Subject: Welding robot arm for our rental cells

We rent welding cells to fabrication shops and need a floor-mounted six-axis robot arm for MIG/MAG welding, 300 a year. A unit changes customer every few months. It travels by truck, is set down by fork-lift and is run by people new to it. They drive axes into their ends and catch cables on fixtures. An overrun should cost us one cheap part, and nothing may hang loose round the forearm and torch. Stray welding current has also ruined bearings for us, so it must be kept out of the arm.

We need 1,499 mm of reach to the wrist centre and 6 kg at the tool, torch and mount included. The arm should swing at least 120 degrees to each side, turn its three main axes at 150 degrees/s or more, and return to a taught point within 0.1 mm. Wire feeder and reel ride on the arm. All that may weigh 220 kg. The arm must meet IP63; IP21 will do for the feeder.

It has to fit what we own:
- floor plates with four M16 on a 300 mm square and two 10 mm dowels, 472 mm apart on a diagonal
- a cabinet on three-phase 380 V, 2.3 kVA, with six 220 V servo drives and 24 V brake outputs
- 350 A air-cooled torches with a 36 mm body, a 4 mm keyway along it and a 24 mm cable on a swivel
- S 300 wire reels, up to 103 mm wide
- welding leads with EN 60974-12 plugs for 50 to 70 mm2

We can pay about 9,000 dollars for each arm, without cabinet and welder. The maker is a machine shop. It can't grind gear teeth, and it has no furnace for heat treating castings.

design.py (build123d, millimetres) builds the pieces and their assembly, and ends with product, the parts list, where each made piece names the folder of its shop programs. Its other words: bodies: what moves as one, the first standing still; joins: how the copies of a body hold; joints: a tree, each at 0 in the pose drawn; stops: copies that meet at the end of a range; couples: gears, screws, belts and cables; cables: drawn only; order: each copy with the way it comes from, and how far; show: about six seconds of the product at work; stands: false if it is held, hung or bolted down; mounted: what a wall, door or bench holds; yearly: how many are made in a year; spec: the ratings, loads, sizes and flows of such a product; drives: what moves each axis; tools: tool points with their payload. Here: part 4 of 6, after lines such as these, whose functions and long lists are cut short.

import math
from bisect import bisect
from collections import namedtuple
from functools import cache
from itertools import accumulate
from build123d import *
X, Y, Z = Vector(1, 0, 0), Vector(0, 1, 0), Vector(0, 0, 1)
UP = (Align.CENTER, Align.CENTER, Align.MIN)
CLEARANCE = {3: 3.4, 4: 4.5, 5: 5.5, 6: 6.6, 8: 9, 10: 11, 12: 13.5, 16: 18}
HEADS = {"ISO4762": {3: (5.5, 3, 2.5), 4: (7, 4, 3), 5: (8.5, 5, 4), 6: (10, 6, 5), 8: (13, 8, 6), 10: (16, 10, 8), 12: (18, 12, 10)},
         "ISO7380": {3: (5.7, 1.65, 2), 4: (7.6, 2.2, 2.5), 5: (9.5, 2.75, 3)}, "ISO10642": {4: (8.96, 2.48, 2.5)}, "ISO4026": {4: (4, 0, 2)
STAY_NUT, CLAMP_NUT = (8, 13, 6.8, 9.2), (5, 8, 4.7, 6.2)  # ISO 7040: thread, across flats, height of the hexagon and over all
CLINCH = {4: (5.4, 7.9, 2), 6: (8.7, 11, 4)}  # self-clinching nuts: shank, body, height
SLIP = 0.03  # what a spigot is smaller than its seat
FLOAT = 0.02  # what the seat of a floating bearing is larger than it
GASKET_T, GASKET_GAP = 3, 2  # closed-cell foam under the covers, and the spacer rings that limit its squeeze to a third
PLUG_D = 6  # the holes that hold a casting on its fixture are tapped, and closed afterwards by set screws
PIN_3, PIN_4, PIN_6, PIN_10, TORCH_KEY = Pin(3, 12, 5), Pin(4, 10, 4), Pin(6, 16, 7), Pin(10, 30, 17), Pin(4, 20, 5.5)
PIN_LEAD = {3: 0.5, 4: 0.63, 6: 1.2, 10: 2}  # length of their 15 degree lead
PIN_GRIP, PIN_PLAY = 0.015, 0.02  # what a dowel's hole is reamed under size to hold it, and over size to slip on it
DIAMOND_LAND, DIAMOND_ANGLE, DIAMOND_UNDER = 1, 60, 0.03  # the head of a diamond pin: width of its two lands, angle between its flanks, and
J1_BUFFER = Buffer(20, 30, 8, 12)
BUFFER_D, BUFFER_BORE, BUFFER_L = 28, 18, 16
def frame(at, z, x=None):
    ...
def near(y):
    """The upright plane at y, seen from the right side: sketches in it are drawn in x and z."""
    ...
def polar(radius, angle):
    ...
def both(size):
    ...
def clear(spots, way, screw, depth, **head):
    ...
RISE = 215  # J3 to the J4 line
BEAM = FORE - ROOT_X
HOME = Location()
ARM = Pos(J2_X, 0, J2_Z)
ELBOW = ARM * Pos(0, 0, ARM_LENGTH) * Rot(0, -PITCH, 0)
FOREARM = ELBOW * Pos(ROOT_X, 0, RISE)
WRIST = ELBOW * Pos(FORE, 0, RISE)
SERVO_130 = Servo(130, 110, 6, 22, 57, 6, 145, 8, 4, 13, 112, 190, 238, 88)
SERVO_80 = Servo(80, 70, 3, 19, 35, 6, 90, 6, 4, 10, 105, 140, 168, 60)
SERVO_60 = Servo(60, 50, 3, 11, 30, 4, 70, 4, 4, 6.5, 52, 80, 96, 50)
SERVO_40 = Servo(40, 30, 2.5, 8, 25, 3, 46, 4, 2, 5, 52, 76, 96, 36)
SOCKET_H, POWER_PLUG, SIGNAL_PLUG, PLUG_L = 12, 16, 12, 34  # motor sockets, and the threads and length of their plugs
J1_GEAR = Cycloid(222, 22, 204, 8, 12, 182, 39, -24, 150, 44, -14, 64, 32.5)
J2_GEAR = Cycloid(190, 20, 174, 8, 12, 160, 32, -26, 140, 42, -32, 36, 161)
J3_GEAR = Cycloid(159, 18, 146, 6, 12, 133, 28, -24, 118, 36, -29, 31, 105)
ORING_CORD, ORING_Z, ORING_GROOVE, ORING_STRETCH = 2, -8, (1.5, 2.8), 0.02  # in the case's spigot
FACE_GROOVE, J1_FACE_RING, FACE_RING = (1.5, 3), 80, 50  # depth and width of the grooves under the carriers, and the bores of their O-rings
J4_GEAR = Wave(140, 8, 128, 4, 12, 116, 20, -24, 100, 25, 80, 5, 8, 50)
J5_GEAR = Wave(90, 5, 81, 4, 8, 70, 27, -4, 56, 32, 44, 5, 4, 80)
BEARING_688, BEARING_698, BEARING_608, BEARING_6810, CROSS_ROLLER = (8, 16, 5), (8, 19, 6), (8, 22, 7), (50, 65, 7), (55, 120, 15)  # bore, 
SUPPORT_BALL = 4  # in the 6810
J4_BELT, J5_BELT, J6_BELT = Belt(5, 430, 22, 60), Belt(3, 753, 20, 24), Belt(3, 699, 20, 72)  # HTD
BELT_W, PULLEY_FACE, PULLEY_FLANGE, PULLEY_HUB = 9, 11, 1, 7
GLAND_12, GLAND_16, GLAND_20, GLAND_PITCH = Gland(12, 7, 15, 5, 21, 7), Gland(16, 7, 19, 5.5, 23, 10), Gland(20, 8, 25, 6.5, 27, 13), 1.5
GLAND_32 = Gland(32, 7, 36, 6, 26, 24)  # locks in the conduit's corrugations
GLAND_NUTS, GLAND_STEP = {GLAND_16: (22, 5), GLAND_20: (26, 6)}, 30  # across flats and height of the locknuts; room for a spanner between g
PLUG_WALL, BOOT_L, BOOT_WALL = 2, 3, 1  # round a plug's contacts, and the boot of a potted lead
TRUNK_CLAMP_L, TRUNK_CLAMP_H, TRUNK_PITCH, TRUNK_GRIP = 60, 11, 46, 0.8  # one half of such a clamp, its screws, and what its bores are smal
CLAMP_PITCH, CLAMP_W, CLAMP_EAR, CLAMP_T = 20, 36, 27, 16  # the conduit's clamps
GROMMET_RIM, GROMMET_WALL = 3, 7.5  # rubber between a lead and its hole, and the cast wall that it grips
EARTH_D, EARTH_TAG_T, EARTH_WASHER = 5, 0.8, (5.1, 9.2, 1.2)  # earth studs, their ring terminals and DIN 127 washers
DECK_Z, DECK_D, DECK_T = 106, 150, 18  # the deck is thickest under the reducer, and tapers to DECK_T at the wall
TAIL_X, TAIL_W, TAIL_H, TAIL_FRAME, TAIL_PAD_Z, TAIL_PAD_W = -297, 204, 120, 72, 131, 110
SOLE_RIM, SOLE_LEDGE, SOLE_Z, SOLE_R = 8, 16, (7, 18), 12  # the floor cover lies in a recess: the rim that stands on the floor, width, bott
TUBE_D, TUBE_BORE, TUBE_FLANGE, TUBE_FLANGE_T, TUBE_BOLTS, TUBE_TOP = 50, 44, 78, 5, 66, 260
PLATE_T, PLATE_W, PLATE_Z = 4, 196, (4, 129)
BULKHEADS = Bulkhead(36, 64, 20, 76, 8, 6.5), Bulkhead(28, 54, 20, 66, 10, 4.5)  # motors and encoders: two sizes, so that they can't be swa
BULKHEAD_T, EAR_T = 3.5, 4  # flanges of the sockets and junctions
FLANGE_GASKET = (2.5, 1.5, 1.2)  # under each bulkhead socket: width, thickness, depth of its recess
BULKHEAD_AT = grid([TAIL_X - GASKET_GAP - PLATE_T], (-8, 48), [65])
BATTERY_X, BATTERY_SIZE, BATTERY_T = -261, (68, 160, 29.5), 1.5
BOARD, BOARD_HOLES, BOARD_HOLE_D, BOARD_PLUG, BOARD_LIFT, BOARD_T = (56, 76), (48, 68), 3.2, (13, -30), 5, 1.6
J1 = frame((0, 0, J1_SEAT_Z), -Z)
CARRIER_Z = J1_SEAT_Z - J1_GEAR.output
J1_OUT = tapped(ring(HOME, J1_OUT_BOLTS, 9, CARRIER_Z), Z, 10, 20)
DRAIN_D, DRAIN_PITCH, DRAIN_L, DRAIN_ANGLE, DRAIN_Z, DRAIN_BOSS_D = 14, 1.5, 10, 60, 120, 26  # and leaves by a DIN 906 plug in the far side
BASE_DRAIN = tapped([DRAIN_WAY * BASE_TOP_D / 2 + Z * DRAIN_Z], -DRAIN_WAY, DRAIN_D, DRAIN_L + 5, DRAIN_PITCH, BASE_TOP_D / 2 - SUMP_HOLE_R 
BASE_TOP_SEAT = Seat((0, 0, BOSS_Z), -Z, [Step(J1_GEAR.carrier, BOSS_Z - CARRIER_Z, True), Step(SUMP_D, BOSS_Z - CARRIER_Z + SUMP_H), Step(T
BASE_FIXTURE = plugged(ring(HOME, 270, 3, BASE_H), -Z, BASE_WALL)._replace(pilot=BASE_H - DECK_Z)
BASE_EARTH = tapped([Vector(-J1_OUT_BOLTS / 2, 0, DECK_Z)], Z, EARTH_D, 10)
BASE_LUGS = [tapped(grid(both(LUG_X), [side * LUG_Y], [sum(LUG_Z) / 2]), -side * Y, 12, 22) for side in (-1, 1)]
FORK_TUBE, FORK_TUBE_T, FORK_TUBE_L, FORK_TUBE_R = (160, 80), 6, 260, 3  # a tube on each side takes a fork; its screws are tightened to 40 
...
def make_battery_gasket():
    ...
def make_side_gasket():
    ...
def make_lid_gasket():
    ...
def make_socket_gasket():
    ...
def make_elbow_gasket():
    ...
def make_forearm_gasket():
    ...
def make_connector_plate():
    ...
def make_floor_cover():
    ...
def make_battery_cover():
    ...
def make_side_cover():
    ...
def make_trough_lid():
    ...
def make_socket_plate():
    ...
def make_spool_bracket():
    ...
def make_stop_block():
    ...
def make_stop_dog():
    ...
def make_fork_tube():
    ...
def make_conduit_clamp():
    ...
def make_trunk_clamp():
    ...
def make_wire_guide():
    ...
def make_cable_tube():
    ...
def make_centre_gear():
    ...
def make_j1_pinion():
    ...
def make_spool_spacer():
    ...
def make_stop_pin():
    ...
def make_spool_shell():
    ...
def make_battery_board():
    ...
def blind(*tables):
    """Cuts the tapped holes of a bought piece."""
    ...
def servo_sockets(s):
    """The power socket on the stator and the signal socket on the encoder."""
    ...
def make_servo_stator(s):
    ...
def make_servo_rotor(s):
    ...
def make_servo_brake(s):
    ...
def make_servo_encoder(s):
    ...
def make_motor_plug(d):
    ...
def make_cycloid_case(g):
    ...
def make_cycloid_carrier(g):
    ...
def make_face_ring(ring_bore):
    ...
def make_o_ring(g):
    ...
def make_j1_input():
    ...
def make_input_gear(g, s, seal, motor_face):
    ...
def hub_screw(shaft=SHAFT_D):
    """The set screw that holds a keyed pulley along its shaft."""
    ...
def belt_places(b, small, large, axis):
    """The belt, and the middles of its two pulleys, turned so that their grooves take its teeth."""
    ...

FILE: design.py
# ================================================================ bought bearings, seals and fittings
def make_ring(size, outer):
    bore_d, outside, width = size
    split_d = bore_d + 0.325 * (outside - bore_d)
    with BuildPart() as race:
        disc(outside if outer else split_d, 0, width)
        Hole((split_d + 0.4 if outer else bore_d) / 2)
    return race.part


def make_support_ring(outer):
    bore_d, outside, width = BEARING_6810
    with BuildPart() as race:
        add(make_ring(BEARING_6810, outer))
        with Locations((0, 0, width / 2)):
            Torus((bore_d + outside) / 4, SUPPORT_BALL / 2 + outer * FLOAT, mode=Mode.SUBTRACT if outer else Mode.ADD)
    return race.part


def make_roller_ring(outer):
    bore_d, outside, width = CROSS_ROLLER
    with BuildPart() as race:
        disc(outside if outer else 84, 0, width)
        Hole((84.4 if outer else bore_d) / 2)
        if outer:
            drill(clear([p - Z * p.Z for p in WRIST_ROLLER.spots], Z, 5, width + 1, counterbore=(9.5, ROLLER_SINK)))
        else:
            blind(ROLLER_THREADS)
    return race.part


def make_lip_seal(size):
    shaft, seat, width = size
    r0, r1 = shaft / 2, seat / 2
    with BuildPart() as seal:
        add(turned([(r0 + 0.6, 0), (r1, 0), (r1, width), (r1 - 1.2, width), (r1 - 1.2, 1.5), (r0 + 1.6, 1.5), (r0 + 1.6, width - 0.5), (r0 + 0.6, width - 0.5), (r0, width - 1.2), (r0, width - 2)]))
    return seal.part


def make_end_cap():
    with BuildPart() as cap:
        disc(END_CAP[0], -END_CAP[1], 0)
        disc(END_CAP[0] - 4, -END_CAP[1], -2, Mode.SUBTRACT)
    return cap.part


def hexagon(across, z0, z1, mode=Mode.ADD):
    return extrude(outline([polar(across / math.sqrt(3), 60 * k) for k in range(6)], Plane.XY.offset(z0)), amount=z1 - z0, mode=mode)


@cache
def make_screw(standard, d, length):
    head, high, key = HEADS[standard][d]
    shank = [(0, -length), (d / 2 - 0.1 * d, -length), (d / 2, 0.1 * d - length)]
    top = {"ISO4762": [(d / 2, 0), (head / 2, 0), (head / 2, 0.9 * high), (0.45 * head, high), (0, high)],
           "ISO7380": [(d / 2, 0), (head / 2, 0), (head / 2, 0.15 * high), (0.42 * head, 0.55 * high), (0.24 * head, high), (0, high)],
           "ISO10642": [(d / 2, -high), (head / 2, 0), (0, 0)], "ISO4026": [(d / 2, 0), (0, 0)]}[standard]
    with BuildPart() as screw:
        add(turned(shank + top))
        hexagon(key, top[-1][1] - (0.55 * high or 0.4 * d), top[-1][1], Mode.SUBTRACT)
    return screw.part


def make_lock_nut(d, across, high, top):
    with BuildPart() as nut:
        hexagon(across, 0, high)
        disc(across - 1, high, top)
        Hole(d / 2)
    return nut.part


def make_washer(bore_d, outside, thickness):
    with BuildPart() as washer:
        disc(outside, 0, thickness)
        Hole(bore_d / 2)
    return washer.part


def make_earth_tag():
    with BuildPart() as tag:
        with BuildSketch():
            Circle(4.75)
            Rectangle(7.1, 3.4, align=(Align.MIN, Align.CENTER))
            Circle(EARTH_D / 2 + 0.15, mode=Mode.SUBTRACT)
        extrude(amount=EARTH_TAG_T)
        rod(4, (6.5, 0, 2), (11.3, 0, 2))
        rod(4 - 2 * EARTH_TAG_T, (6.5, 0, 2), (11.3, 0, 2), Mode.SUBTRACT)
    return tag.part


def make_clinch_nut(d):
    shank, across, high = CLINCH[d]
    with BuildPart() as nut:
        disc(across, 0, high)
        disc(shank, -0.9, 0)
        Hole(d / 2)
    return nut.part


def make_grease_plug(d=GREASE_D, length=GREASE_L):
    with BuildPart() as plug:
        disc(d, -length, 0)
        hexagon(d / 2, -length / 2, 0, Mode.SUBTRACT)
    return plug.part


def make_grease_nipple():
    (across, high), (d, top) = NIPPLE_HEX, NIPPLE_HEAD
    with BuildPart() as nipple:
        disc(GREASE_D, -NIPPLE_THREAD, 0)
        hexagon(across, 0, high)
        add(turned([(0, high), (d / 2, high), (d / 2 - 1, top - 5), (d / 2, top - 3), (d / 2 - 1, top), (0, top)]))
    return nipple.part


def make_dowel(pin):
    lead = PIN_LEAD[pin.d]
    with BuildPart() as dowel:
        disc(pin.d, lead, pin.length)
        fillet(dowel.edges().sort_by(Axis.Z)[-1], 0.08 * pin.d)  # the end that is struck
        Cone(pin.d / 2 - lead * math.tan(math.radians(15)), pin.d / 2, lead, align=UP)
    return dowel.part


def make_diamond_pin(pin):
    """Its head bears on two lands along y, and is relieved along x."""
    neck, r = pin.length - pin.out, (pin.d - DIAMOND_UNDER) / 2
    slope = math.tan(math.radians(DIAMOND_ANGLE / 2))
    apex = math.sqrt(r ** 2 - (DIAMOND_LAND / 2) ** 2) + DIAMOND_LAND / 2 / slope
    with BuildPart() as diamond:
        add(make_dowel(pin))
        with BuildSketch(Plane.XY.offset(neck)):
            Circle(pin.d)
            with BuildSketch(mode=Mode.SUBTRACT):
                Circle(r)
                Polygon((apex * slope, 0), (0, apex), (-apex * slope, 0), (0, -apex), align=None, mode=Mode.INTERSECT)
        extrude(amount=pin.out, mode=Mode.SUBTRACT)
    return diamond.part


def make_spring_pin():
    d, length = SPRING_PIN
    with BuildPart() as pin:
        disc(d, -length / 2, length / 2)
        Hole(0.3 * d)
        block((0, d), both(0.06 * d), both(length), Mode.SUBTRACT)
    return pin.part


def make_shaft_key():
    with BuildPart() as key:
        with BuildSketch():
            SlotOverall(*SHAFT_KEY[::-1])
        extrude(amount=SHAFT_KEY[0])
        chamfer(key.faces().sort_by(Axis.Z)[0].edges() + key.faces().sort_by(Axis.Z)[-1].edges(), 0.2)
    return key.part


def make_standoff(d, length):
    with BuildPart() as standoff:
        hexagon(HEADS["ISO4762"][d][0], 0, length)
        disc(d, -d - 2, 0)
        disc(d, length - min(length - 0.5, 9), length, Mode.SUBTRACT)
    return standoff.part


def make_gland(g):
    r = g.across / 2
    with BuildPart() as gland:
        disc(g.d, -g.thread, g.hexagon + 3)
        hexagon(g.across, 0, g.hexagon)
        hexagon(g.across, g.hexagon + 3, g.height - 7)
        add(turned([(0, g.height - 7), (r - 0.3, g.height - 7), (r - 1, g.height - 2), (g.cable / 2 + 1, g.height), (0, g.height)]))
        Hole(g.cable / 2 + 0.1)
    return gland.part


def make_gland_nut(g):
    across, high = GLAND_NUTS[g]
    with BuildPart() as nut:
        hexagon(across, 0, high)
        Hole(g.d / 2)
    return nut.part


def make_tube_bush():
    bore_d, rim, high, long = TUBE_BUSH
    with BuildPart() as bush:
        revolve(outline([(bore_d / 2, -long), (TUBE_BORE / 2, -long), (TUBE_BORE / 2, 0), (rim / 2, 0), (rim / 2, high, 1.5), (bore_d / 2, high, high)], Plane.XZ), Axis.Z)
    return bush.part


def make_p_clip_band():
    r, b = P_CLIP_D / 2 + P_CLIP_LINER + P_CLIP_T / 2, P_CLIP_BEND + P_CLIP_T / 2  # to the middle of the band: the loop, the upper leg's bend
    zl, zu = r + P_CLIP_T / 2, 1.5 * P_CLIP_T + 0.2
    fall = math.asin((zl - zu - b) / (r + b))
    xb = (r + b) * math.cos(fall)
    deg = math.degrees(fall)
    with BuildPart() as band:
        with BuildLine(Plane.XZ) as path:
            Line((P_CLIP_END, P_CLIP_T / 2), (0, P_CLIP_T / 2))
            CenterArc((0, zl), r, -90, -270 - deg)
            CenterArc((xb, zu + b), b, 180 - deg, 90 + deg)
            Line((xb, zu), (P_CLIP_END, zu))
        with BuildSketch(Plane(origin=(P_CLIP_END, 0, P_CLIP_T / 2), x_dir=(0, 1, 0), z_dir=(-1, 0, 0))):
            Rectangle(P_CLIP_W, P_CLIP_T)
        sweep(path=path.line)
        with Locations((P_CLIP_HX, 0)):
            Cylinder(P_CLIP_HOLE / 2, 10, mode=Mode.SUBTRACT)
        fillet(band.edges().filter_by(Axis.Z).group_by(Axis.X)[-1], 0.4 * P_CLIP_W)  # the legs' rounded ends
    return band.part


def make_p_clip_liner():
    r = P_CLIP_D / 2 + P_CLIP_LINER  # the band's inside
    zl = r + P_CLIP_T
    with BuildPart() as liner:
        with BuildSketch(Plane.YZ) as channel:  # a channel that grips the band's edges
            with Locations((0, (P_CLIP_T + P_CLIP_LINER - 0.8) / 2)):
                Rectangle(P_CLIP_WIDE, P_CLIP_T + P_CLIP_LINER + 0.8)
            with Locations((0, P_CLIP_T / 2)):
                Rectangle(P_CLIP_W + 0.1, P_CLIP_T + 0.1, mode=Mode.SUBTRACT)
            with Locations((0, -0.5)):
                Rectangle(P_CLIP_W - 4, 1.2, mode=Mode.SUBTRACT)
        extrude(amount=P_CLIP_RUN)
        revolve(channel.sketch, axis=Axis((0, 0, zl), (0, 1, 0)), revolution_arc=P_CLIP_ARC)
        split(bisect_by=Plane.XY)  # the screw presses the lips flat on the face below
    return liner.part


def make_grommet(lead, hole, wall):
    """Its groove takes a wall from z = 0 up."""
    r, lip = hole / 2, min(hole / 9, 2)
    with BuildPart() as grommet:
        add(turned([(lead / 2, -lip), (r + lip, -lip), (r + lip, 0), (r, 0), (r, wall), (r + 0.7 * lip, wall), (r, wall + lip), (lead / 2, wall + lip)]))
    return grommet.part


def make_buffer(b):
    with BuildPart() as buffer:
        disc(b.d, 0, b.length)
        fillet(buffer.edges().sort_by(Axis.Z)[-1], 3)
        disc(b.stud, -b.reach, 0)
        hexagon(b.stud / 2, b.length - 12, b.length, Mode.SUBTRACT)
    return buffer.part


def flange_gasket(b, grow, thickness):
    with BuildPart() as gasket:
        with BuildSketch():
            RectangleRounded(b.wide + 2 * FLANGE_GASKET[0] + grow, b.high + 2 * FLANGE_GASKET[0] + grow, 4)
            RectangleRounded(b.wide - grow, b.high - grow, 2, mode=Mode.SUBTRACT)
        extrude(amount=thickness)
    return gasket.part


def make_bulkhead_gasket(b):
    return flange_gasket(b, 0, FLANGE_GASKET[1])


def make_bulkhead(b):
    wide, high, out, pitch, rows, step = b
    with BuildPart() as bulkhead:
        extrude(outline(rectangle(*both(wide / 2 + 4), *both(pitch / 2 + 6), 4)), amount=BULKHEAD_T)
        extrude(outline(rectangle(*both(wide / 2 - 0.5), *both(high / 2 - 0.5), 3), Plane.XY.offset(-18)), amount=18 + out)
        extrude(outline(rectangle(*both(wide / 2 - 3), *both(high / 2 - 3), 1), Plane.XY.offset(8)), amount=out, mode=Mode.SUBTRACT)
        with Locations((0, 0, 8)):
            with GridLocations(step, step, 4, rows):
                Cylinder(1, 8, align=UP)
        with GridLocations(1, pitch, 1, 2):
            Hole(CLEARANCE[4] / 2)
        add(flange_gasket(b, 0.8, FLANGE_GASKET[2]), mode=Mode.SUBTRACT)
    return bulkhead.part


def make_weld_socket():
    (x, z), (wide, high), y = SOCKET_AT, SOCKET_WINDOW, TROUGH_Y[0]
    with BuildPart() as body:
        extrude(outline(rectangle(x - wide / 2 + 0.3, x + wide / 2 - 0.3, z - high / 2 + 0.3, z + high / 2 - 0.3, 2), near(y - LID_T)), amount=-32)
        block((x - wide / 2 - 4, x + wide / 2 + 4), (y, y + 6), (z - SOCKET_PITCH / 2 - 6, z + SOCKET_PITCH / 2 + 6))
        block((x - wide / 2 + 2, x + wide / 2 - 2), (y - LID_T, y + 12), (z - high / 2 + 2, z + high / 2 - 2), Mode.SUBTRACT)
        blind(WELD_SOCKET_SCREWS)
    return body.part


def terminals(table):
    """Adds a junction's plugs, and the boots of its potted leads."""
    for t in table.values():
        if t.plug:
            with Locations(frame(t.at - t.way, t.way)):
                Box(*[count * t.plug.pitch + 2 * PLUG_WALL for count in t.plug[:2]], t.plug.length + 1, align=UP)
        else:
            rod(t.d + 2 * BOOT_WALL, t.at - t.way, t.at + t.way * BOOT_L)


def junction(box, table):
    """A potted block that shares out the cores of the harness."""
    with BuildPart() as body:
        block(*box)
        fillet(body.edges().filter_by(Axis.Y), 0.8)
        terminals(table)
    return body.part


def make_turntable_junction():
    deep = JUNCTION_BACK - JUNCTION_FACE
    with BuildPart() as box:
        add(junction(TABLE_BOX, POWER_TERMINALS))
        drill(clear([p - Y * deep for p in TABLE_JUNCTION.spots], Y, TABLE_JUNCTION.d, deep + 1))
    return box.part


def make_signal_junction():
    with BuildPart() as box:
        add(junction(SIGNAL_BOX, SIGNAL_TERMINALS))
        blind(SIGNAL_BOX_SCREWS)
    return box.part


def make_elbow_junction():
    with BuildPart() as box:
        add(junction(ELBOW_JUNCTION, ELBOW_TERMINALS))
        block(ELBOW_JUNCTION_EAR[0], (LEDGE_Y - EAR_T, LEDGE_Y), ELBOW_JUNCTION_EAR[1])
        drill(clear([p - Y * EAR_T for p in ELBOW_BOX_SCREWS.spots], Y, ELBOW_BOX_SCREWS.d, EAR_T + 1))
    return box.part


def make_wrist_junction():
    long, wide, corner = LEAD_SLOT
    with BuildPart() as box:
        with BuildSketch():
            RectangleRounded(*WRIST_FLANGE)
            with GridLocations(WRIST_FLANGE_PITCH, 1, 2, 1):
                Circle(CLEARANCE[FOREARM_JUNCTIONS.d] / 2, mode=Mode.SUBTRACT)
        extrude(amount=-WRIST_FLANGE_T)
        with BuildSketch():
            RectangleRounded(long - 2, wide - 2, corner)
        extrude(amount=TUNNEL_ROOF_T)
        terminals(WRIST_PLUGS)
        terminals(WRIST_TAILS)
    return box.part


# ================================================================ bought welding gear
def make_spindle():
    with BuildPart() as spindle:
        disc(SPINDLE_FLANGE, SHELL_Z + SHELL_FLOOR, SHELL_Z + SHELL_FLOOR + SPINDLE_FLANGE_T)
        disc(SPINDLE_D + 6, SHELL_Z + SHELL_FLOOR, SHELL_END - SHELL_FLOOR)
        disc(SPINDLE_D + 14, REEL_Z + 60, REEL_Z + 70)  # drag brake
        disc(SPINDLE_D, SHELL_Z, SPINDLE_END.spots[0].Z)
        blind(SPINDLE_SCREWS, SPINDLE_END)
    return spindle.part


def make_spool_hub():
    with BuildPart() as hub:
        disc(SPINDLE_FLANGE, REEL_Z - 2.5, REEL_Z)
        disc(HUB_D, REEL_Z, REEL_Z + REEL_W + HUB_NUT_T - HUB_THREAD_L)
        disc(HUB_THREAD, REEL_Z, REEL_Z + REEL_W + HUB_NUT_T)
        rod(REEL_PIN[1] - 0.5, (REEL_PIN[0], 0, REEL_Z), (REEL_PIN[0], 0, REEL_Z + 12))
        disc(SPINDLE_D + 14.2, REEL_Z + 59.9, REEL_Z + 70.1, Mode.SUBTRACT)
        Hole(SPINDLE_D / 2 + 3.05)
    return hub.part


def make_hub_nut():
    with BuildPart() as nut:
        with BuildSketch():
            RegularPolygon(40, 12)
            Circle(HUB_THREAD / 2, mode=Mode.SUBTRACT)
        extrude(amount=HUB_NUT_T)
    return nut.part


def make_reel():
    r, barrel = REEL_BORE / 2, REEL_BARREL / 2
    half = [(r, 0), (r + 28, 0), (r + 28, 30), (barrel - 8, 30), (barrel - 4, 0), (REEL_D / 2, 0), (REEL_D / 2, 4), (barrel, 4)]
    with BuildPart() as reel:
        add(turned(half + [(u, REEL_W - v) for u, v in half[::-1]]))
        rod(REEL_PIN[1], (REEL_PIN[0], 0, 0), (REEL_PIN[0], 0, 16), Mode.SUBTRACT)
    return reel.part


def make_wire_coil():
    with BuildPart() as coil:
        disc(WIRE_D, 4, REEL_W - 4)
        Hole(REEL_BARREL / 2)
    return coil.part


def make_knob():
    with BuildPart() as knob:
        disc(30, 0, 8)
        with BuildSketch(Plane.XY.offset(8)):
            Circle(22)
            with PolarLocations(26, 6):
                Circle(8, mode=Mode.SUBTRACT)
        extrude(amount=12)
        disc(SPINDLE_END.d, -15, 0)
    return knob.part


def make_wire_drive():
    wall_y, over = DRIVE_SCREWS.spots[0].Y, Vector(DRIVE_X, 0, 2 * RISE - ROLL.position.Z)
    with BuildPart() as drive:
        block((DRIVE_X - 36, DRIVE_X + 36), (22, wall_y), (RISE - 36, RISE + 36))  # worm gear
        rod(46, (DRIVE_X - 120, 28, RISE + 8), (DRIVE_X - 36, 28, RISE + 8))  # motor
        block((DRIVE_X - 50, DRIVE_X + 50), (10, 22), (RISE - 40, RISE + 46))
        for x in both(38):  # wire guides
            block((DRIVE_X + x - 12, DRIVE_X + x + 12), (-8, 10), (RISE - 9, RISE + 9))
        rod(ROLL_D, over - Y * 6, over + Y * 10)  # pressure roll, its arm and the arm's spring knob
        block((DRIVE_X - 40, DRIVE_X + 44), (-6, 10), (RISE + 28, RISE + 40))
        rod(16, (DRIVE_X + 36, 2, RISE + 9), (DRIVE_X + 36, 2, RISE + 76))
        rod(4, (DRIVE_X - 50, 0, RISE), (DRIVE_X - 26, 0, RISE), Mode.SUBTRACT)
        rod(4, (DRIVE_X + 26, 0, RISE), (DRIVE_X + 50, 0, RISE), Mode.SUBTRACT)
        rod(10.1, ROLL.position, ROLL.position + Y * 44, Mode.SUBTRACT)
        rod(36.2, ROLL.position + Y * 29.9, ROLL.position + Y * 40.1, Mode.SUBTRACT)
        blind(DRIVE_SCREWS)
    return drive.part


def make_feed_roll():
    with BuildPart() as roll:
        disc(ROLL_D, -6, 6)
        disc(10, -43, 6)
        disc(36, -40, -30)  # worm wheel
        hexagon(17, 6, 12)
    return roll.part


def make_gas_valve():
    x, y, z = VALVE_AT
    with BuildPart() as valve:
        block((x - 14, x + 14), (y - 20, y), (z - 16, z + 16))
        rod(26, (x, y - 20, z), (x, y - 50, z))
        for side in both(7):
            rod(8, (x + side, y - 10, z - 16), (x + side, y - 10, z - 26))
        blind(VALVE_SCREWS)
    return valve.part


def make_feeder_socket(size):
    d, pitch, out = size
    with BuildPart() as body:
        with BuildSketch():
            SlotOverall(pitch + 12, 14)
            Circle(d / 2 + 3)
            with GridLocations(pitch, 1, 2, 1):
                Circle(CLEARANCE[4] / 2, mode=Mode.SUBTRACT)
        extrude(amount=EAR_T)
        disc(d, -d, out)
        chamfer(body.edges().sort_by(Axis.Z)[-1], 2)
    return body.part


def make_current_inlet():
    out = CURRENT_SOCKET[2]
    with BuildPart() as body:
        add(make_feeder_socket(CURRENT_SOCKET))
        disc(CURRENT_PIN[0], out - CURRENT_PIN[1], out, Mode.SUBTRACT)
    return body.part

def make_current_socket():
    out = CURRENT_SOCKET[2]
    with BuildPart() as body:  # with the weld lead's plug locked in it
        add(make_feeder_socket(CURRENT_SOCKET))
        disc(CURRENT_GRIP[0], out, out + CURRENT_GRIP[1])
        chamfer(body.edges().sort_by(Axis.Z)[-1], 4)
    return body.part


def make_door_pull():
    """It snaps into the door from behind."""
    x, y = PULL[0] / 2, PULL[1] / 2
    with BuildPart() as pull:
        extrude(outline(rectangle(*both(x), *both(y), 2), Plane.XY.offset(-12)), amount=14)
        extrude(outline(rectangle(*both(x + 2), *both(y + 2), 2), Plane.XY.offset(-FEEDER_T)), amount=-2)
        block((-4, x - 4), both(y - 4), (-10, 2), Mode.SUBTRACT)
        block((-0.1, BOLT_W + 0.1), (0, y + 2), (-7.3, -4), Mode.SUBTRACT)
        block((2 - x, 8 - x), both(y - 1), (2, 5))
        for side in both(x):
            extrude(outline([(side, 0), (side + math.copysign(0.5, side), 0), (side, 2)], Plane.XZ), amount=4, both=True)
    return pull.part


def make_door_bolt():
    x, y = PULL[0] / 2 - 4, PULL[1] / 2 - 4
    tip = FEEDER_Z[1] - FEEDER_LIP + BOLT_CATCH - PULL_AT[0].Z
    with BuildPart() as bolt:
        block((-3.8, x - 0.2), (BOLT_STROKE - y, y), (-9.9, -4.1))
        block((-3.8, x - 0.2), (BOLT_STROKE - y, BOLT_STROKE - y + 4), (-9.9, 0))  # finger ridge
        extrude(outline([(0, -7.2), (tip - BOLT_CATCH - 1, -7.2), (tip, -4.6), (tip, -4.1), (0, -4.1)], Plane.YZ), amount=BOLT_W, dir=X)
    return bolt.part


def make_hinge_leaf(moving):
    """Its pin lies along x. The fixed leaf goes under the case, and its two tabs stop the open door."""
    r, t, half, knuckle = HINGE_R, HINGE_T, HINGE_L / 2, 8
    with BuildPart() as leaf:
        if moving:
            block(both(half), (r - t, r), (r + 0.2, HINGE_LEAF))
            block(both(knuckle), (r - t, r), (0, r + 1))
            rod(2 * r, -X * knuckle, X * knuckle)
            rod(r + 0.1, -X * half, X * half, Mode.SUBTRACT)
        else:
            block(both(half), (r + 0.2, HINGE_LEAF), (r - t, r))
            for xs in ((-half, -knuckle - 0.1), (knuckle + 0.1, half)):
                block(xs, (0, r + 1), (r - t, r))
                block(xs, (-4 * r, 0), (0, r - t))
                rod(2 * r, X * xs[0], X * xs[1])
            rod(r, -X * half, X * half)
        table = DOOR_HINGES if moving else FEEDER_HINGES
        blind(clear([p - HINGE_AT[0] for p in table.spots[:2]], -table.way, table.d, t))
    return leaf.part


def make_insulator():
    d, length, stud, depth = INSULATOR
    with BuildPart() as insulator:
        hexagon(d, 0, length)
        disc(DRIVE_SCREWS.d, -stud, 0)
        disc(DRIVE_SCREWS.d, length - depth, length, Mode.SUBTRACT)
    return insulator.part


def make_torch_strap():
    half, side = STRAP_T / 2, HOLDER_W / 2
    with BuildPart() as strap:
        path = [(STRAP_END, ADAPTER_Z - half), (side + half, ADAPTER_Z - half), (side + half, STRAP_FOOT)]
        extrude(bent(path, STRAP_T, STRAP_T, Plane.YZ.offset(STRAP_X[0])), amount=STRAP_X[1] - STRAP_X[0], dir=X)
        drill(clear([p - Z * STRAP_T for p in ADAPTER_STRAP.spots], Z, 4, STRAP_T + 1), clear([p + Y * STRAP_T for p in HOLDER_STRAP.spots], -Y, 4, STRAP_T + 1))
    return strap.part


def make_torch_body():
    with BuildPart() as body:
        add(turned([(0, TORCH_TOP), (11, TORCH_TOP), (11, -162), (15, -165), (15, COLLAR_Z[1] + 2), (COLLAR_BORE / 2, COLLAR_Z[1]), (COLLAR_BORE / 2, TORCH_CLAMP[1]), (21, TORCH_CLAMP[1]), (21, -331), (16.5, -335),
                    (16.5, TORCH_NUT[2] + 4), (0, TORCH_NUT[2] + 4)]))
        block((-17, 0), both(5), (-204, -182))
        key = COLLAR_KEYS.spots[-1] - X * (TORCH_KEY.length - TORCH_KEY.out)
        block((key.X - 0.3, COLLAR_BORE), both((TORCH_KEY.d + PIN_PLAY) / 2), (key.Z - 3, COLLAR_Z[1] + 2), Mode.SUBTRACT)  # keyway
    return body.part


def make_torch_sleeve():
    with BuildPart() as sleeve:
        disc(TORCH_SLEEVE[0], TORCH_SLEEVE[1], COLLAR_Z[0])
        disc(COLLAR_BORE, TORCH_SLEEVE[1], COLLAR_Z[0], Mode.SUBTRACT)
    return sleeve.part


def make_torch_clamp():
    with BuildPart() as clamp:
        disc(TORCH_CLAMP[0], TORCH_CLAMP[1], TORCH_SLEEVE[1])
        block((0, 28), both(9), (TORCH_CLAMP[1] + 2, TORCH_SLEEVE[1] - 2))
        disc(COLLAR_BORE, TORCH_CLAMP[1], TORCH_SLEEVE[1], Mode.SUBTRACT)
    return clamp.part


def make_neck_nut():
    d, top, bottom = TORCH_NUT
    with BuildPart() as nut:
        disc(d, bottom, top)
        chamfer(nut.edges().filter_by(GeomType.CIRCLE), 1)
        disc(33, bottom + 4, top, Mode.SUBTRACT)
        disc(NECK_D, bottom, top, Mode.SUBTRACT)
    return nut.part


def make_swan_neck():
    with BuildPart() as tube:
        with BuildLine():
            FilletPolyline((0, 0, TORCH_NUT[2] + 4), (0, 0, NECK_BEND_Z), NOZZLE.position + NECK_AXIS * 30, radius=NECK_BEND_R)
        with BuildSketch(Plane.XY.offset(TORCH_NUT[2] + 4)):
            Circle(NECK_D / 2)
            Circle(3, mode=Mode.SUBTRACT)
        sweep()
    return tube.part


def make_contact_tip():
    with BuildPart() as tip:
        add(turned([(0.7, 30), (7, 30), (7, 62), (4, 66), (4, NOZZLE_L - 8), (2.5, NOZZLE_L - 2), (0.7, NOZZLE_L - 2)]))
    return tip.part


def make_nozzle():
    with BuildPart() as nozzle:
        add(turned([(NECK_D / 2, 0), (NOZZLE_D / 2, 0), (NOZZLE_D / 2, NOZZLE_L - 24), (9, NOZZLE_L), (7.5, NOZZLE_L), (NECK_D / 2, NOZZLE_L - 24)]))
    return nozzle.part


# ================================================================ where the drives and screws stand
def seated(table, lift=0, on=HOME):
    """Places over a table of holes, lift above their mouths, z pointing out."""
    return [on * frame(p - Vector(table.way) * lift, -Vector(table.way)) for p in table.spots]


def radial(table, seat, on=HOME):
    """Places at the mouths of a table of holes, z pointing out and x away from a seat's axis."""
    return [on * frame(p, -table.way, seat.way.cross(p - Vector(seat.at)).cross(seat.way)) for p in table.spots]


def behind(table, on=ELBOW):
    """Places for clinch nuts, on the far side of a sheet."""
    return [on * frame(p + table.way * table.depth, table.way) for p in table.spots]


def flipped(z):
    return Pos(0, 0, z) * Rot(180, 0, 0)


def lifted(table, on=HOME):
    """Where a cover lies when gasket and spacers are under it."""
    return on * Pos(table.way * -GASKET_GAP)


def turned_like(place, pulley):
    """A shaft's place, its key in the pulley's keyway."""
    return frame(place.position, Plane(place).z_dir, Plane(pulley).x_dir)


J1_TURN = Rot(0, 0, J1_ANGLE)
PINION_WAY = Vector(polar(1, J1_ANGLE + 180 + 180 / J1_PINION))  # a gap between its teeth faces the centre gear
J1_ROTOR = frame(J1_MOTOR.position, -Z, PINION_WAY)
J1_PINION_AT = frame(J1_MOTOR.position - Z * (J1_MOTOR_Z - PINION_Z), Z, PINION_WAY)
J1_WHEEL_AT = Pos(0, 0, WHEEL_Z) * J1_TURN
J2_INPUT = J2 * Rot(0, 0, 180)
PULLEY_MIDDLE = PULLEY_FLANGE + PULLEY_FACE / 2
J4_BELT_AT, J4_SMALL, J4_LARGE = [ELBOW * p for p in belt_places(J4_BELT, (J4_BELT_X, J4_MOTOR_Y, J4_MOTOR_Z), (J4_BELT_X, 0, RISE), X)]
J5_BELT_AT, J5_SMALL, J5_LARGE = [FOREARM * p for p in belt_places(J5_BELT, (J5_MOTOR_X, -BELT_Y, WRIST_MOTOR_Z), (BEAM, -BELT_Y, 0), -Y)]
J6_BELT_AT, J6_SMALL, _ = [FOREARM * p for p in belt_places(J6_BELT, (J6_MOTOR_X, BELT_Y, WRIST_MOTOR_Z), (BEAM, BELT_Y, 0), Y)]
CROSS = WRIST * frame((0, 0, 0), Y, -X)
UPRIGHT = WRIST * Pos(0, SHAFT_Y, 0)
MITRES = [WRIST * frame((0, SHAFT_Y, 0), -Y, -X), UPRIGHT]
J4_PULLEY_AT = J4_LARGE * Pos(0, 0, -J4_PULLEY_W / 2)
PULLEYS = [J4_SMALL * flipped(PULLEY_MIDDLE), *[p * Pos(0, 0, -PULLEY_MIDDLE) for p in (J5_SMALL, J6_SMALL, J5_LARGE)], CROSS * Pos(0, 0, PULLEY_Y)]
MEDIUM_MOTORS, SMALL_MOTORS = [J1_MOTOR, ELBOW * J3_MOTOR], [ELBOW * J4_MOTOR, FOREARM * J5_MOTOR, FOREARM * J6_MOTOR]
SMALL_ROTORS = [turned_like(*pair) for pair in zip(SMALL_MOTORS, PULLEYS)]
POWER_PLUGS, SIGNAL_PLUGS = zip(*[[seated(t, on=motor)[0] for t in servo_sockets(s)] for motor, s in ((J1_MOTOR, SERVO_80), (J2_MOTOR, SERVO_130), (MEDIUM_MOTORS[1], SERVO_80))])
INNER_BEARING, OUTER_BEARING = CROSS * Pos(0, 0, INNER_BEARING_Y), CROSS * Pos(0, 0, SHAFT_Y + MITRE_BACK)
PINION_BEARINGS = [UPRIGHT * Pos(0, 0, z) for z in (LOWER_BEARING_Z, UPPER_BEARING_Z)]
SHIMS = [*[place * Pos(0, 0, -MITRE_BACK) for place in MITRES], INNER_BEARING * Pos(0, 0, BEARING_688[2])]
MITRE_PINS = [place * frame((0, 0, -MITRE_PIN_Z), X) for place in MITRES]
TRUNNION_AT = WRIST * frame((0, 0, 0), Y)
CLAMPS = [ARM * Pos(0, ARM_FRONT_Y + ARM_WALL, z - CLAMP_T / 2) for z in CLAMP_Z]
TRUNK_CLAMPS = frame(BASE_CLAMP_AT - Z * TRUNK_CLAMP_H, -X, -Y), frame((0, ROOF_Y, SIGNAL_BOX[2][1] - TRUNK_CLAMP_H), -Y)
WRIST_JUNCTIONS = [FOREARM * Pos(p) for p in LEAD_SLOTS]
P_CLIPS = [*[ARM * frame((0, ARM_BACK_Y, z), Y) for z in P_CLIP_Z], DRUM_CLIP]
GREASE_NIPPLES = [seated(t)[0] for t in TABLE_GREASE] + seated(ELBOW_GREASE, on=ELBOW)
GREASE_PLUGS = [p for tables, on in ((ARM_GREASE, ARM), (WRIST_GREASE, WRIST)) for t in tables for p in seated(t, -1.5, on)]
COVER_H = GASKET_GAP + BATTERY_SIZE[2] - BATTERY_T
SQUEEZE = (GASKET_T - GASKET_GAP) / 2  # what a gasket is drawn into each of its faces
COVERS = {"Plate": ("base", BASE_PLATE, HOME), "Floor": ("base", BASE_FLOOR, HOME), "Side": ("turntable", TABLE_SIDE, HOME), "Lid": ("turntable", TABLE_LID, HOME), "Socket": ("turntable", TABLE_SOCKET, HOME),
          "Elbow": ("elbow", ELBOW_COVER, ELBOW), "Right": ("forearm", FOREARM_COVERS[0], FOREARM), "Left": ("forearm", FOREARM_COVERS[1], FOREARM)}
EARTHS = [place * Rot(0, 0, turn) for table, on, turn in ((BASE_EARTH, HOME, 180), (TABLE_EARTH, HOME, -90), (ELBOW_EARTH, ELBOW, -90)) for place in seated(table, on=on)]
EARTH_HEADS = [place * Pos(0, 0, EARTH_TAG_T + EARTH_WASHER[2]) for place in EARTHS]
FACE_RINGS = [frame(Z * (DECK_Z + FACE_GROOVE[0] / 2), Z), *[ARM * frame(face - Y * FACE_GROOVE[0] / 2, Y) for face in ARM_FACES]]
LEAD_GLAND = frame(BASE_LEAD.spots[0] - Z * (TAIL_PAD_Z - TAIL_ROOF_Z), -Z)
SHELL = SPOOL * Pos(0, 0, SHELL_Z)
LINER_GLANDS = [*seated(GUIDE_GLAND, on=SHELL * GUIDE), ELBOW * frame((FEEDER_X[0], 0, RISE), -X)]
WELD_GLAND = Pos(WELD_GLAND_AT)
CONDUIT_GLANDS = [frame(CONDUIT_IN - CONDUIT_WAY * GROMMET_WALL, -CONDUIT_WAY, Y), ELBOW * frame(CONDUIT_END - X * 0.3, -X, Z)]  # the second bears on the high side of a drafted wall
ARM_STOPS, J1_BUFFERS = seated(TABLE_BUFFER) + seated(ARM_STOP, on=ARM), [seated(t)[0] for t in STOP_BUFFERS]
PRESSURE_PLATES = [ARM * hub * Pos(0, 0, -floor - PRESSURE_T) for hub, floor in zip(ARM_HUBS, (ARM_J2_FLOOR, ARM_J3_FLOOR))]
Dowels = namedtuple("Dowels", "body host pin places diamond", defaults=(False,))  # diamond: a spigot centres the piece, so the pin only clocks it, and is pressed in with its relief toward the axis
DOWELS = {
    "Stop block dowel": Dowels("base", "Base", PIN_10, seated(BASE_STOP_PINS)),
    "J1 carrier dowel": Dowels("base", "Base", PIN_6, radial(BASE_PIN, BASE_TOP_SEAT), diamond=True),
    "J1 case dowel": Dowels("turntable", "Turntable", PIN_6, radial(TABLE_J1_PIN, J1_SEAT), diamond=True),
    "J2 case dowel": Dowels("turntable", "Turntable", PIN_6, radial(TABLE_J2_PIN, J2_SEAT), diamond=True),
    "Arm dowel": Dowels("lower arm", "Lower arm", PIN_6, [radial(t, seat, ARM)[0] for t, seat in zip(ARM_PINS, ARM_SEATS)], diamond=True),
    "J3 case dowel": Dowels("elbow", "Elbow", PIN_6, radial(ELBOW_J3_PIN, J3_SEAT, ELBOW), diamond=True),
    "J4 housing dowel": Dowels("elbow", "Elbow", PIN_4, radial(ELBOW_J4_PIN, J4_SEAT, ELBOW), diamond=True),
    "J4 output dowel": Dowels("forearm", "Forearm", PIN_4, radial(FOREARM_J4_PIN, ROOT_SEAT, FOREARM), diamond=True),
    "J5 housing dowel": Dowels("forearm", "Forearm", PIN_4, radial(FOREARM_J5_PIN, J5_SEAT, FOREARM), diamond=True),
    "J5 output dowel": Dowels("wrist", "Wrist", PIN_4, radial(WRIST_PIN, WRIST_NEAR, WRIST), diamond=True),
    "Flange dowel": Dowels("flange", "Tool flange", PIN_3, seated(FLANGE_DOWEL, on=WRIST)),
    "Holder dowel": Dowels("flange", "Torch holder", PIN_3, seated(HOLDER_PINS, on=WRIST)),
    "Torch key": Dowels("flange", "Torch collar", TORCH_KEY, seated(COLLAR_KEYS, on=WRIST)),
}
CAP, BUTTON, SUNK, SET = HEADS

# Cap screws are of class 12.9. Every screw goes in with thread-locking compound, which also seals the threads that go through a wall.
Screws = namedtuple("Screws", "body standard d length places")
SCREWS = {
    "Connector plate screw": Screws("base", CAP, 5, 12, seated(BASE_PLATE, GASKET_GAP + PLATE_T)),
    "Base earth screw": Screws("base", CAP, EARTH_D, 10, EARTH_HEADS[:1]),
    "Turntable earth screw": Screws("turntable", CAP, EARTH_D, 10, EARTH_HEADS[1:2]),
    "Elbow earth screw": Screws("elbow", CAP, EARTH_D, 10, EARTH_HEADS[2:]),
    "Base plug": Screws("base", SET, PLUG_D, 6, seated(BASE_FIXTURE, -1)),
    "Turntable plug": Screws("turntable", SET, PLUG_D, 6, seated(TABLE_PLUGS, -1)),
    "Elbow plug": Screws("elbow", SET, PLUG_D, 6, seated(ELBOW_FIXTURE, -4, ELBOW)),
    "Right beam plug": Screws("forearm", SET, PLUG_D, 6, seated(FOREARM_FIXTURE[0], -0.5, FOREARM)),
    "Left beam plug": Screws("forearm", SET, PLUG_D, 6, seated(FOREARM_FIXTURE[1], -0.5, FOREARM)),
    "Arm pinch screw": Screws("lower arm", CAP, 4, 20, [seated(CLAMP_PINCH, -CLAMP_PINCH.counterbore[1], place)[0] for place in CLAMPS]),
    "Floor cover screw": Screws("base", BUTTON, 4, 12, seated(BASE_FLOOR, GASKET_GAP + LID_T)),
    "Signal junction screw": Screws("turntable", BUTTON, 4, 16, seated(TABLE_SIGNAL)),
    "Base clamp screw": Screws("base", CAP, 5, 30, seated(BASE_CLAMP, 2 * TRUNK_CLAMP_H)),
    "Turntable clamp screw": Screws("turntable", BUTTON, 5, 40, seated(TABLE_CLAMP)),
    "P-clip screw": Screws("lower arm", BUTTON, 5, 10, seated(ARM_CLIPS, 2 * P_CLIP_T + 0.2, ARM)),
    "Drum clip screw": Screws("turntable", BUTTON, 5, 10, seated(TABLE_CLIP, 2 * P_CLIP_T + 0.2)),
    "Current inlet screw": Screws("turntable", CAP, 4, 12, seated(TABLE_CURRENT, EAR_T)),
    "Wrist junction screw": Screws("forearm", CAP, 3, 8, seated(FOREARM_JUNCTIONS, WRIST_FLANGE_T, FOREARM)),
    "Box blanking screw": Screws("turntable", CAP, 5, 8, seated(TABLE_BLANK)),
    "Cover blanking screw": Screws("turntable", BUTTON, 4, 6, seated(SIDE_BLANK, on=lifted(TABLE_SIDE))),
    "Guide screw": Screws("turntable", BUTTON, 4, 8, [seated(t, SHELL_T + 0.1, SHELL * GUIDE)[0] for t in GUIDE_SCREWS]),
    "Bulkhead screw": Screws("base", CAP, 4, 8, seated(PLATE_SOCKETS, BULKHEAD_T)),
    "Stop block screw": Screws("base", CAP, 10, 40, seated(STOP_HOLES)),
    "Right fork screw": Screws("base", CAP, 12, 25, seated(BASE_LUGS[0], FORK_TUBE_T)),
    "Left fork screw": Screws("base", CAP, 12, 25, seated(BASE_LUGS[1], FORK_TUBE_T)),
    "Board screw": Screws("base", CAP, 3, 5, seated(BASE_BOARD, BOARD_LIFT + BOARD_T)),
    "Battery cover screw": Screws("base", BUTTON, 4, 8, seated(BASE_COVER, COVER_H + BATTERY_T)),
    "Tube screw": Screws("base", CAP, 5, 12, seated(TUBE_HOLES)),
    "J1 carrier screw": Screws("base", CAP, 10, 45, seated(J1_OUT, CARRIER_Z - DECK_Z)),
    "J1 case screw": Screws("turntable", CAP, 8, 35, seated(TABLE_J1, J1_GEAR.thick)),
    "Stop dog screw": Screws("turntable", CAP, 10, 30, seated(DOG_HOLES, -DOG_HOLES.counterbore[1])),
    "Centre gear screw": Screws("J1 input", CAP, 5, 20, seated(WHEEL_HOLES, on=J1_WHEEL_AT)),
    "Pinion set screw": Screws("J1 rotor", SET, 5, 6, seated(PINION_SCREW, 6 + (SERVO_80.shaft - PINION_HUB) / 2, J1_PINION_AT)),
    "J1 motor screw": Screws("turntable", CAP, 6, 20, seated(TABLE_J1_MOTOR, SERVO_80.flange)),
    "J2 case screw": Screws("turntable", CAP, 8, 35, seated(TABLE_J2, J2_GEAR.thick)),
    "J2 motor screw": Screws("turntable", CAP, 8, 25, seated(TABLE_J2_MOTOR, SERVO_130.flange)),
    "J2 input screw": Screws("J2 rotor", CAP, 6, 40, [J2 * Pos(0, 0, INPUT_END[J2_GEAR])]),

    "Junction screw": Screws("turntable", CAP, 4, 35, seated(TABLE_JUNCTION, JUNCTION_BACK - JUNCTION_FACE)),
    "Side cover screw": Screws("turntable", CAP, 5, 12, seated(TABLE_SIDE, GASKET_GAP + LID_T)),
    "Lid screw": Screws("turntable", CAP, 4, 10, seated(TABLE_LID, GASKET_GAP + LID_T)),
    "Socket plate screw": Screws("turntable", BUTTON, 4, 10, seated(TABLE_SOCKET, GASKET_GAP + LID_T)),
    "Weld socket screw": Screws("turntable", BUTTON, 4, 6, seated(WELD_SOCKET_SCREWS, LID_T, lifted(TABLE_SOCKET))),
    "Bracket screw": Screws("turntable", CAP, 8, 16, seated(TABLE_BRACKET, BRACKET_T)),
    "Spindle screw": Screws("turntable", CAP, 6, 40, seated(SPACER_HOLES, BRACKET_T, SPOOL)),
    "J2 rim screw": Screws("lower arm", CAP, 8, 40, seated(ARM_J2_SMALL, on=ARM)),
    "J2 hub screw": Screws("lower arm", CAP, 12, 45, seated(ARM_J2_LARGE, on=ARM)),
    "J3 rim screw": Screws("lower arm", CAP, 6, 30, seated(ARM_J3_SMALL, on=ARM)),
    "J3 hub screw": Screws("lower arm", CAP, 10, 35, seated(ARM_J3_LARGE, on=ARM)),
    "Conduit clamp screw": Screws("lower arm", BUTTON, 4, 16, seated(ARM_CLAMPS, on=ARM)),
    "J3 case screw": Screws("elbow", CAP, 6, 30, seated(ELBOW_J3, J3_GEAR.thick, ELBOW)),
    "J3 motor screw": Screws("elbow", CAP, 6, 20, seated(ELBOW_J3_MOTOR, SERVO_80.flange, ELBOW)),
    "J3 input screw": Screws("J3 rotor", CAP, 5, 50, [ELBOW * J3 * Pos(0, 0, INPUT_END[J3_GEAR])]),
    "J4 housing screw": Screws("elbow", CAP, 4, 16, seated(ELBOW_J4, J4_GEAR.thick, ELBOW)),
    "J4 pulley screw": Screws("J4 input", CAP, 3, 16, seated(J4_PULLEY_HOLES, on=J4_PULLEY_AT)),
    "J4 motor screw": Screws("elbow", CAP, 4, 12, seated(J4_BRACKET_MOTOR, SERVO_60.flange, ELBOW)),
    "J4 bracket screw": Screws("elbow", CAP, 5, 12, seated(ELBOW_FOOT, MOTOR_PLATE_T, ELBOW)),
    "Bush screw": Screws("elbow", CAP, 4, 16, seated(ELBOW_BUSH, BUSH_T, ELBOW)),
    "Elbow junction screw": Screws("elbow", CAP, 4, 10, seated(ELBOW_BOX_SCREWS, EAR_T, ELBOW)),
    "Elbow cover screw": Screws("elbow", SUNK, 4, 12, seated(ELBOW_COVER, GASKET_GAP + COVER_T, ELBOW)),
    "Stay screw": Screws("elbow", CAP, 8, 70, seated(ELBOW_TONGUE, STAY_T, ELBOW)),
    "Shelf screw": Screws("elbow", CAP, 6, 12, seated(SHELF_STAYS, STAY_T, ELBOW)),
    "Post screw": Screws("elbow", CAP, 6, 30, seated(FEEDER_POSTS, POST_H + SHELF_T, ELBOW)),
    "Wire drive screw": Screws("elbow", BUTTON, 5, 8, seated(DRIVE_SCREWS, INSULATOR[1] + FEEDER_T, ELBOW)),
    "Valve screw": Screws("elbow", BUTTON, 4, 8, seated(VALVE_SCREWS, FEEDER_T, ELBOW)),
    "Feeder socket screw": Screws("elbow", CAP, 4, 10, seated(FEEDER_SOCKETS, EAR_T, ELBOW)),
    "Current socket screw": Screws("elbow", CAP, 4, 10, seated(FEEDER_CURRENT, EAR_T, ELBOW)),
    "Hinge screw": Screws("elbow", BUTTON, 4, 8, seated(FEEDER_HINGES, HINGE_T, ELBOW)),
    "Door screw": Screws("door", BUTTON, 4, 8, seated(DOOR_HINGES, HINGE_T, ELBOW)),
    "J4 output screw": Screws("forearm", CAP, 5, 20, [FOREARM * frame(p + X * (ROOT_T - p.X), X) for p in FOREARM_ROOT.spots]),
    "J5 housing screw": Screws("forearm", CAP, 4, 14, seated(FOREARM_J5, J5_GEAR.thick, FOREARM)),
    "J5 motor screw": Screws("forearm", CAP, 4, 10, seated(MOTOR_PLATE_MOTOR, SERVO_40.flange, SMALL_MOTORS[1])),
    "J6 motor screw": Screws("forearm", CAP, 4, 10, seated(MOTOR_PLATE_MOTOR, SERVO_40.flange, SMALL_MOTORS[2])),
    "J5 plate screw": Screws("forearm", BUTTON, 4, 10, seated(FOREARM_PLATES[0], MOTOR_PLATE_T, FOREARM)),
    "J6 plate screw": Screws("forearm", BUTTON, 4, 10, seated(FOREARM_PLATES[1], MOTOR_PLATE_T, FOREARM)),
    "Right cover screw": Screws("forearm", SUNK, 4, 12, seated(FOREARM_COVERS[0], GASKET_GAP + COVER_T, FOREARM)),
    "Left cover screw": Screws("forearm", SUNK, 4, 12, seated(FOREARM_COVERS[1], GASKET_GAP + COVER_T, FOREARM)),
    "J4 motor set screw": Screws("J4 rotor", SET, 4, 5, seated(hub_screw(SERVO_60.shaft), on=PULLEYS[0])),
    "J5 motor set screw": Screws("J5 rotor", SET, 4, 5, seated(hub_screw(), on=PULLEYS[1])),
    "J6 motor set screw": Screws("J6 rotor", SET, 4, 5, seated(hub_screw(), on=PULLEYS[2])),
    "J5 pulley set screw": Screws("J5 input", SET, 4, 5, seated(hub_screw(), on=PULLEYS[3])),
    "J6 pulley set screw": Screws("cross shaft", SET, 4, 5, seated(hub_screw(), on=PULLEYS[4])),
    "Eccentric lock screw": Screws("wrist", SET, 5, 16, seated(WRIST_LOCK, 16 + WRIST_LOCK.spots[0].X + (ECCENTRIC_D - SLIP / 2) / 2 - THROW, WRIST)),
    "J5 output screw": Screws("wrist", CAP, 5, 25, [WRIST * frame(p + Y * (NEAR_EAR_Y[1] - p.Y), Y) for p in WRIST_J5.spots]),
    "Trunnion screw": Screws("wrist", CAP, 3, 14, seated(TRUNNION_SCREWS, -TRUNNION_SCREWS.counterbore[1], TRUNNION_AT)),
    "Roller ring screw": Screws("wrist", CAP, 5, 20, seated(WRIST_ROLLER, CROSS_ROLLER[2] - ROLLER_SINK, WRIST)),
    "Wrist cap screw": Screws("wrist", CAP, 4, 10, seated(CAP_HOLES, -CAP_HOLES.counterbore[1], WRIST)),
    "Flange screw": Screws("flange", CAP, 5, 10, seated(FLANGE_SCREWS, -FLANGE_SCREWS.counterbore[1], WRIST)),
    "Ring screw": Screws("flange", CAP, 5, 10, [WRIST * Pos(p + Z * RING_WEB) for p in RING_SCREWS.spots]),
    "Adapter screw": Screws("flange", CAP, 4, 25, seated(ADAPTER_SCREWS, -ADAPTER_SCREWS.counterbore[1], WRIST)),
    "Strap screw": Screws("flange", CAP, 4, 45, seated(ADAPTER_STRAP, STRAP_T, WRIST)),
    "Strap holder screw": Screws("flange", BUTTON, 4, 8, seated(HOLDER_STRAP, STRAP_T, WRIST)),
    "Holder screw": Screws("flange", CAP, 5, 30, seated(ADAPTER_HOLDER, -ADAPTER_HOLDER.counterbore[1], WRIST)),
    "Collar screw": Screws("flange", CAP, 5, 16, seated(HOLDER_BACK, -HOLDER_BACK.counterbore[1], WRIST)),
    "Pinch screw": Screws("flange", CAP, 5, 25, seated(COLLAR_PINCH, on=WRIST)),
}
PAINTED_SCREWS = ("J2 rim screw", "J2 hub screw", "J3 rim screw", "J3 hub screw", "Conduit clamp screw", "Wrist cap screw")
BRIGHT_SCREWS = ("Adapter screw", "Strap screw", "Strap holder screw", "Holder screw", "Collar screw", "Pinch screw")


def screws(name):
    s = SCREWS[name]
    return [place * make_screw(s.standard, s.d, s.length) for place in s.places]


def dowels(name):
    d = DOWELS[name]
    return alike(make_diamond_pin(d.pin) if d.diamond else make_dowel(d.pin), [place * Pos(0, 0, d.pin.out - d.pin.length) for place in d.places])


def spacers(cover):
    _, table, on = COVERS[cover]
    return alike(make_washer(table.d + 0.3, 2 * table.d, GASKET_GAP), seated(table, on=on))


def alike(piece, places):
    return [place * piece for place in places]


if __name__ == "__main__":
    assembly = Compound(children=[
        HOME * make_base(),  # Base-1
        Location(Plane.YZ.offset(TAIL_X - GASKET_GAP - SQUEEZE)) * make_plate_gasket(),  # Plate gasket-1
        Pos(BATTERY_X, 0, TAIL_PAD_Z - SQUEEZE) * make_battery_gasket(),  # Battery gasket-1
        Pos(0, 0, SOLE_Z[0] - GASKET_GAP - SQUEEZE) * make_floor_gasket(),  # Floor gasket-1
        Location(near(SIDE_Y + SQUEEZE)) * make_side_gasket(),  # Side gasket-1
        Pos(0, 0, TROUGH_Z[1] - SQUEEZE) * make_lid_gasket(),  # Lid gasket-1
        Location(near(TROUGH_Y[0] + SQUEEZE)) * make_socket_gasket(),  # Socket gasket-1
        ELBOW * Location(near(BOX_Y + SQUEEZE)) * make_elbow_gasket(),  # Elbow gasket-1
        *alike(make_forearm_gasket(), [FOREARM * Location(near(y + SQUEEZE)) for y in (-BEAM_OUT, BEAM_OUT + GASKET_GAP)]),  # Forearm gasket
        *spacers("Plate"),  # Plate spacer
        *spacers("Floor"),  # Floor spacer
        *spacers("Side"),  # Side spacer
        *spacers("Lid"),  # Lid spacer
        *spacers("Socket"),  # Socket spacer
        *spacers("Elbow"),  # Elbow spacer
        *spacers("Right"),  # Right spacer
        *spacers("Left"),  # Left spacer
        *alike(make_earth_tag(), EARTHS),  # Earth tag
        *alike(make_washer(*EARTH_WASHER), [place * Pos(0, 0, EARTH_TAG_T) for place in EARTHS]),  # Earth washer
        Pos(0, 0, CARRIER_Z - FACE_GROOVE[0] / 2) * make_face_ring(J1_FACE_RING),  # J1 face ring-1
        *alike(make_face_ring(FACE_RING), FACE_RINGS),  # Face ring
        LEAD_GLAND * make_gland(GLAND_12),  # Battery gland-1
        HOME * make_connector_plate(),  # Connector plate-1
        frame(BULKHEAD_AT[0], -X) * make_bulkhead(BULKHEADS[0]),  # Bulkhead socket-1
        frame(BULKHEAD_AT[1], -X) * make_bulkhead(BULKHEADS[1]),  # Encoder socket-1
        frame(BULKHEAD_AT[0] - X * FLANGE_GASKET[2], X) * make_bulkhead_gasket(BULKHEADS[0]),  # Bulkhead gasket-1
        frame(BULKHEAD_AT[1] - X * FLANGE_GASKET[2], X) * make_bulkhead_gasket(BULKHEADS[1]),  # Encoder socket gasket-1
        lifted(BASE_FLOOR) * make_floor_cover(),  # Floor cover-1
        seated(BASE_DRAIN, -1)[0] * make_grease_plug(DRAIN_D, DRAIN_L),  # Drain plug-1
        *alike(make_trunk_clamp(), [place * Rot(turn, 0, 0) for place in TRUNK_CLAMPS for turn in (0, 180)]),  # Trunk clamp
        *alike(make_lock_nut(*CLAMP_NUT), seated(TRUNK_CLAMP_HOLES, on=TRUNK_CLAMPS[1] * flipped(0))),  # Trunk clamp nut
        HOME * make_stop_block(),  # Stop block-1
        *alike(make_fork_tube(), [HOME, Rot(0, 0, 180)]),  # Fork tube
        *alike(make_buffer(J1_BUFFER), J1_BUFFERS),  # J1 buffer
        *alike(make_standoff(BASE_BOARD.d, BOARD_LIFT), seated(BASE_BOARD)),  # Board standoff
        Pos(BATTERY_X, 0, TAIL_PAD_Z + BOARD_LIFT) * make_battery_board(),  # Battery board-1
        *alike(make_standoff(BASE_COVER.d, COVER_H), seated(BASE_COVER)),  # Cover standoff
        Pos(BATTERY_X, 0, 0) * flipped(TAIL_PAD_Z + COVER_H + BATTERY_T) * make_battery_cover(),  # Battery cover-1
        HOME * make_cable_tube(),  # Cable tube-1
        Pos(0, 0, TUBE_TOP) * make_tube_bush(),  # Tube bush-1
        J1 * make_cycloid_carrier(J1_GEAR),  # J1 reducer carrier-1
        J1 * make_cycloid_case(J1_GEAR),  # J1 reducer case-1
        J1_TURN * J1 * make_j1_input(),  # J1 reducer input-1
        J1 * Pos(0, 0, ORING_Z) * make_o_ring(J1_GEAR),  # J1 O-ring-1
        J1_WHEEL_AT * make_centre_gear(),  # Centre gear-1
        J1_PINION_AT * make_j1_pinion(),  # J1 pinion-1
        flipped(GEAR_ROOM_Z + J1_SEAL[2]) * make_lip_seal(J1_SEAL),  # J1 seal-1
        HOME * make_turntable(),  # Turntable-1
        HOME * make_stop_dog(),  # Stop dog-1
        *alike(make_servo_stator(SERVO_80), MEDIUM_MOTORS),  # Medium motor stator
        *alike(make_servo_rotor(SERVO_80), [J1_ROTOR, MEDIUM_MOTORS[1]]),  # Medium motor rotor
        *alike(make_servo_brake(SERVO_80), MEDIUM_MOTORS),  # Medium motor brake
        *alike(make_servo_encoder(SERVO_80), MEDIUM_MOTORS),  # Medium motor encoder
        J2_MOTOR * make_servo_stator(SERVO_130),  # Large motor stator-1
        J2_MOTOR * make_servo_rotor(SERVO_130),  # Large motor rotor-1
        J2_MOTOR * make_servo_brake(SERVO_130),  # Large motor brake-1
        J2_MOTOR * make_servo_encoder(SERVO_130),  # Large motor encoder-1
        *alike(make_motor_plug(POWER_PLUG), POWER_PLUGS),  # Motor plug
        *alike(make_motor_plug(SIGNAL_PLUG), SIGNAL_PLUGS),  # Encoder plug
        J2 * make_cycloid_carrier(J2_GEAR),  # J2 reducer carrier-1
        J2 * make_cycloid_case(J2_GEAR),  # J2 reducer case-1
        J2_INPUT * make_input_gear(J2_GEAR, SERVO_130, J2_SEAL, J2_SEAT_Y - J2_MOTOR_Y),  # J2 reducer input-1
        J2 * Pos(0, 0, ORING_Z) * make_o_ring(J2_GEAR),  # J2 O-ring-1
        J2_MOTOR * Pos(0, 0, SERVO_130.pilot + 1) * make_lip_seal(J2_SEAL),  # J2 seal-1
        HOME * make_turntable_junction(),  # Turntable junction-1
        HOME * make_signal_junction(),  # Signal junction-1
        *alike(make_gland(GLAND_16), seated(TABLE_GLANDS) + seated(ELBOW_GLANDS, on=ELBOW)),  # Cable gland
        *alike(make_gland(GLAND_16), LINER_GLANDS),  # Liner gland
        LINER_GLANDS[1] * flipped(-FEEDER_T) * make_gland_nut(GLAND_16),  # Gland nut-1
        WELD_GLAND * make_gland(GLAND_20),  # Weld lead gland-1
        WELD_GLAND * flipped(-LID_T) * make_gland_nut(GLAND_20),  # Weld gland nut-1
        *alike(make_gland(GLAND_32), CONDUIT_GLANDS),  # Conduit gland
        ELBOW * frame(SUPPLY_END, X) * make_grommet(SUPPLY_D, ELBOW_ENTRIES[1].d, GROMMET_WALL),  # Supply grommet-1
        *alike(make_grease_plug(), GREASE_PLUGS),  # Grease plug
        *alike(make_grease_nipple(), GREASE_NIPPLES),  # Grease nipple
        *alike(make_stop_pin(), ARM_STOPS),  # Stop pin
        *alike(make_washer(BUFFER_BORE, BUFFER_D, BUFFER_L), [place * Pos(0, 0, STOP_SHOULDER) for place in ARM_STOPS]),  # Buffer
        lifted(TABLE_SIDE) * make_side_cover(),  # Side cover-1
        *alike(make_clinch_nut(4), behind(SIDE_BLANK, lifted(TABLE_SIDE))),  # Cover nut
        lifted(TABLE_LID) * make_trough_lid(),  # Trough lid-1
        lifted(TABLE_SOCKET) * make_socket_plate(),  # Socket plate-1
        lifted(TABLE_SOCKET) * make_weld_socket(),  # Weld socket-1
        HOME * make_spool_bracket(),  # Spool bracket-1
        SPOOL * make_spool_spacer(),  # Spool spacer-1
        *alike(make_spool_shell(), [SHELL, SPOOL * flipped(SHELL_END)]),  # Spool shell
        SHELL * GUIDE * make_wire_guide(),  # Wire guide-1
        SPOOL * make_spindle(),  # Spool spindle-1
        SPOOL * make_spool_hub(),  # Spool hub-1
        SPOOL * Pos(0, 0, REEL_Z) * make_reel(),  # Reel-1
        SPOOL * Pos(0, 0, REEL_Z) * make_wire_coil(),  # Wire coil-1
        SPOOL * Pos(0, 0, REEL_Z + REEL_W) * make_hub_nut(),  # Hub nut-1
        SPOOL * Pos(0, 0, SHELL_END) * make_knob(),  # Shell knob-1
        ARM * make_lower_arm(),  # Lower arm-1
        *alike(make_conduit_clamp(), CLAMPS),  # Conduit clamp
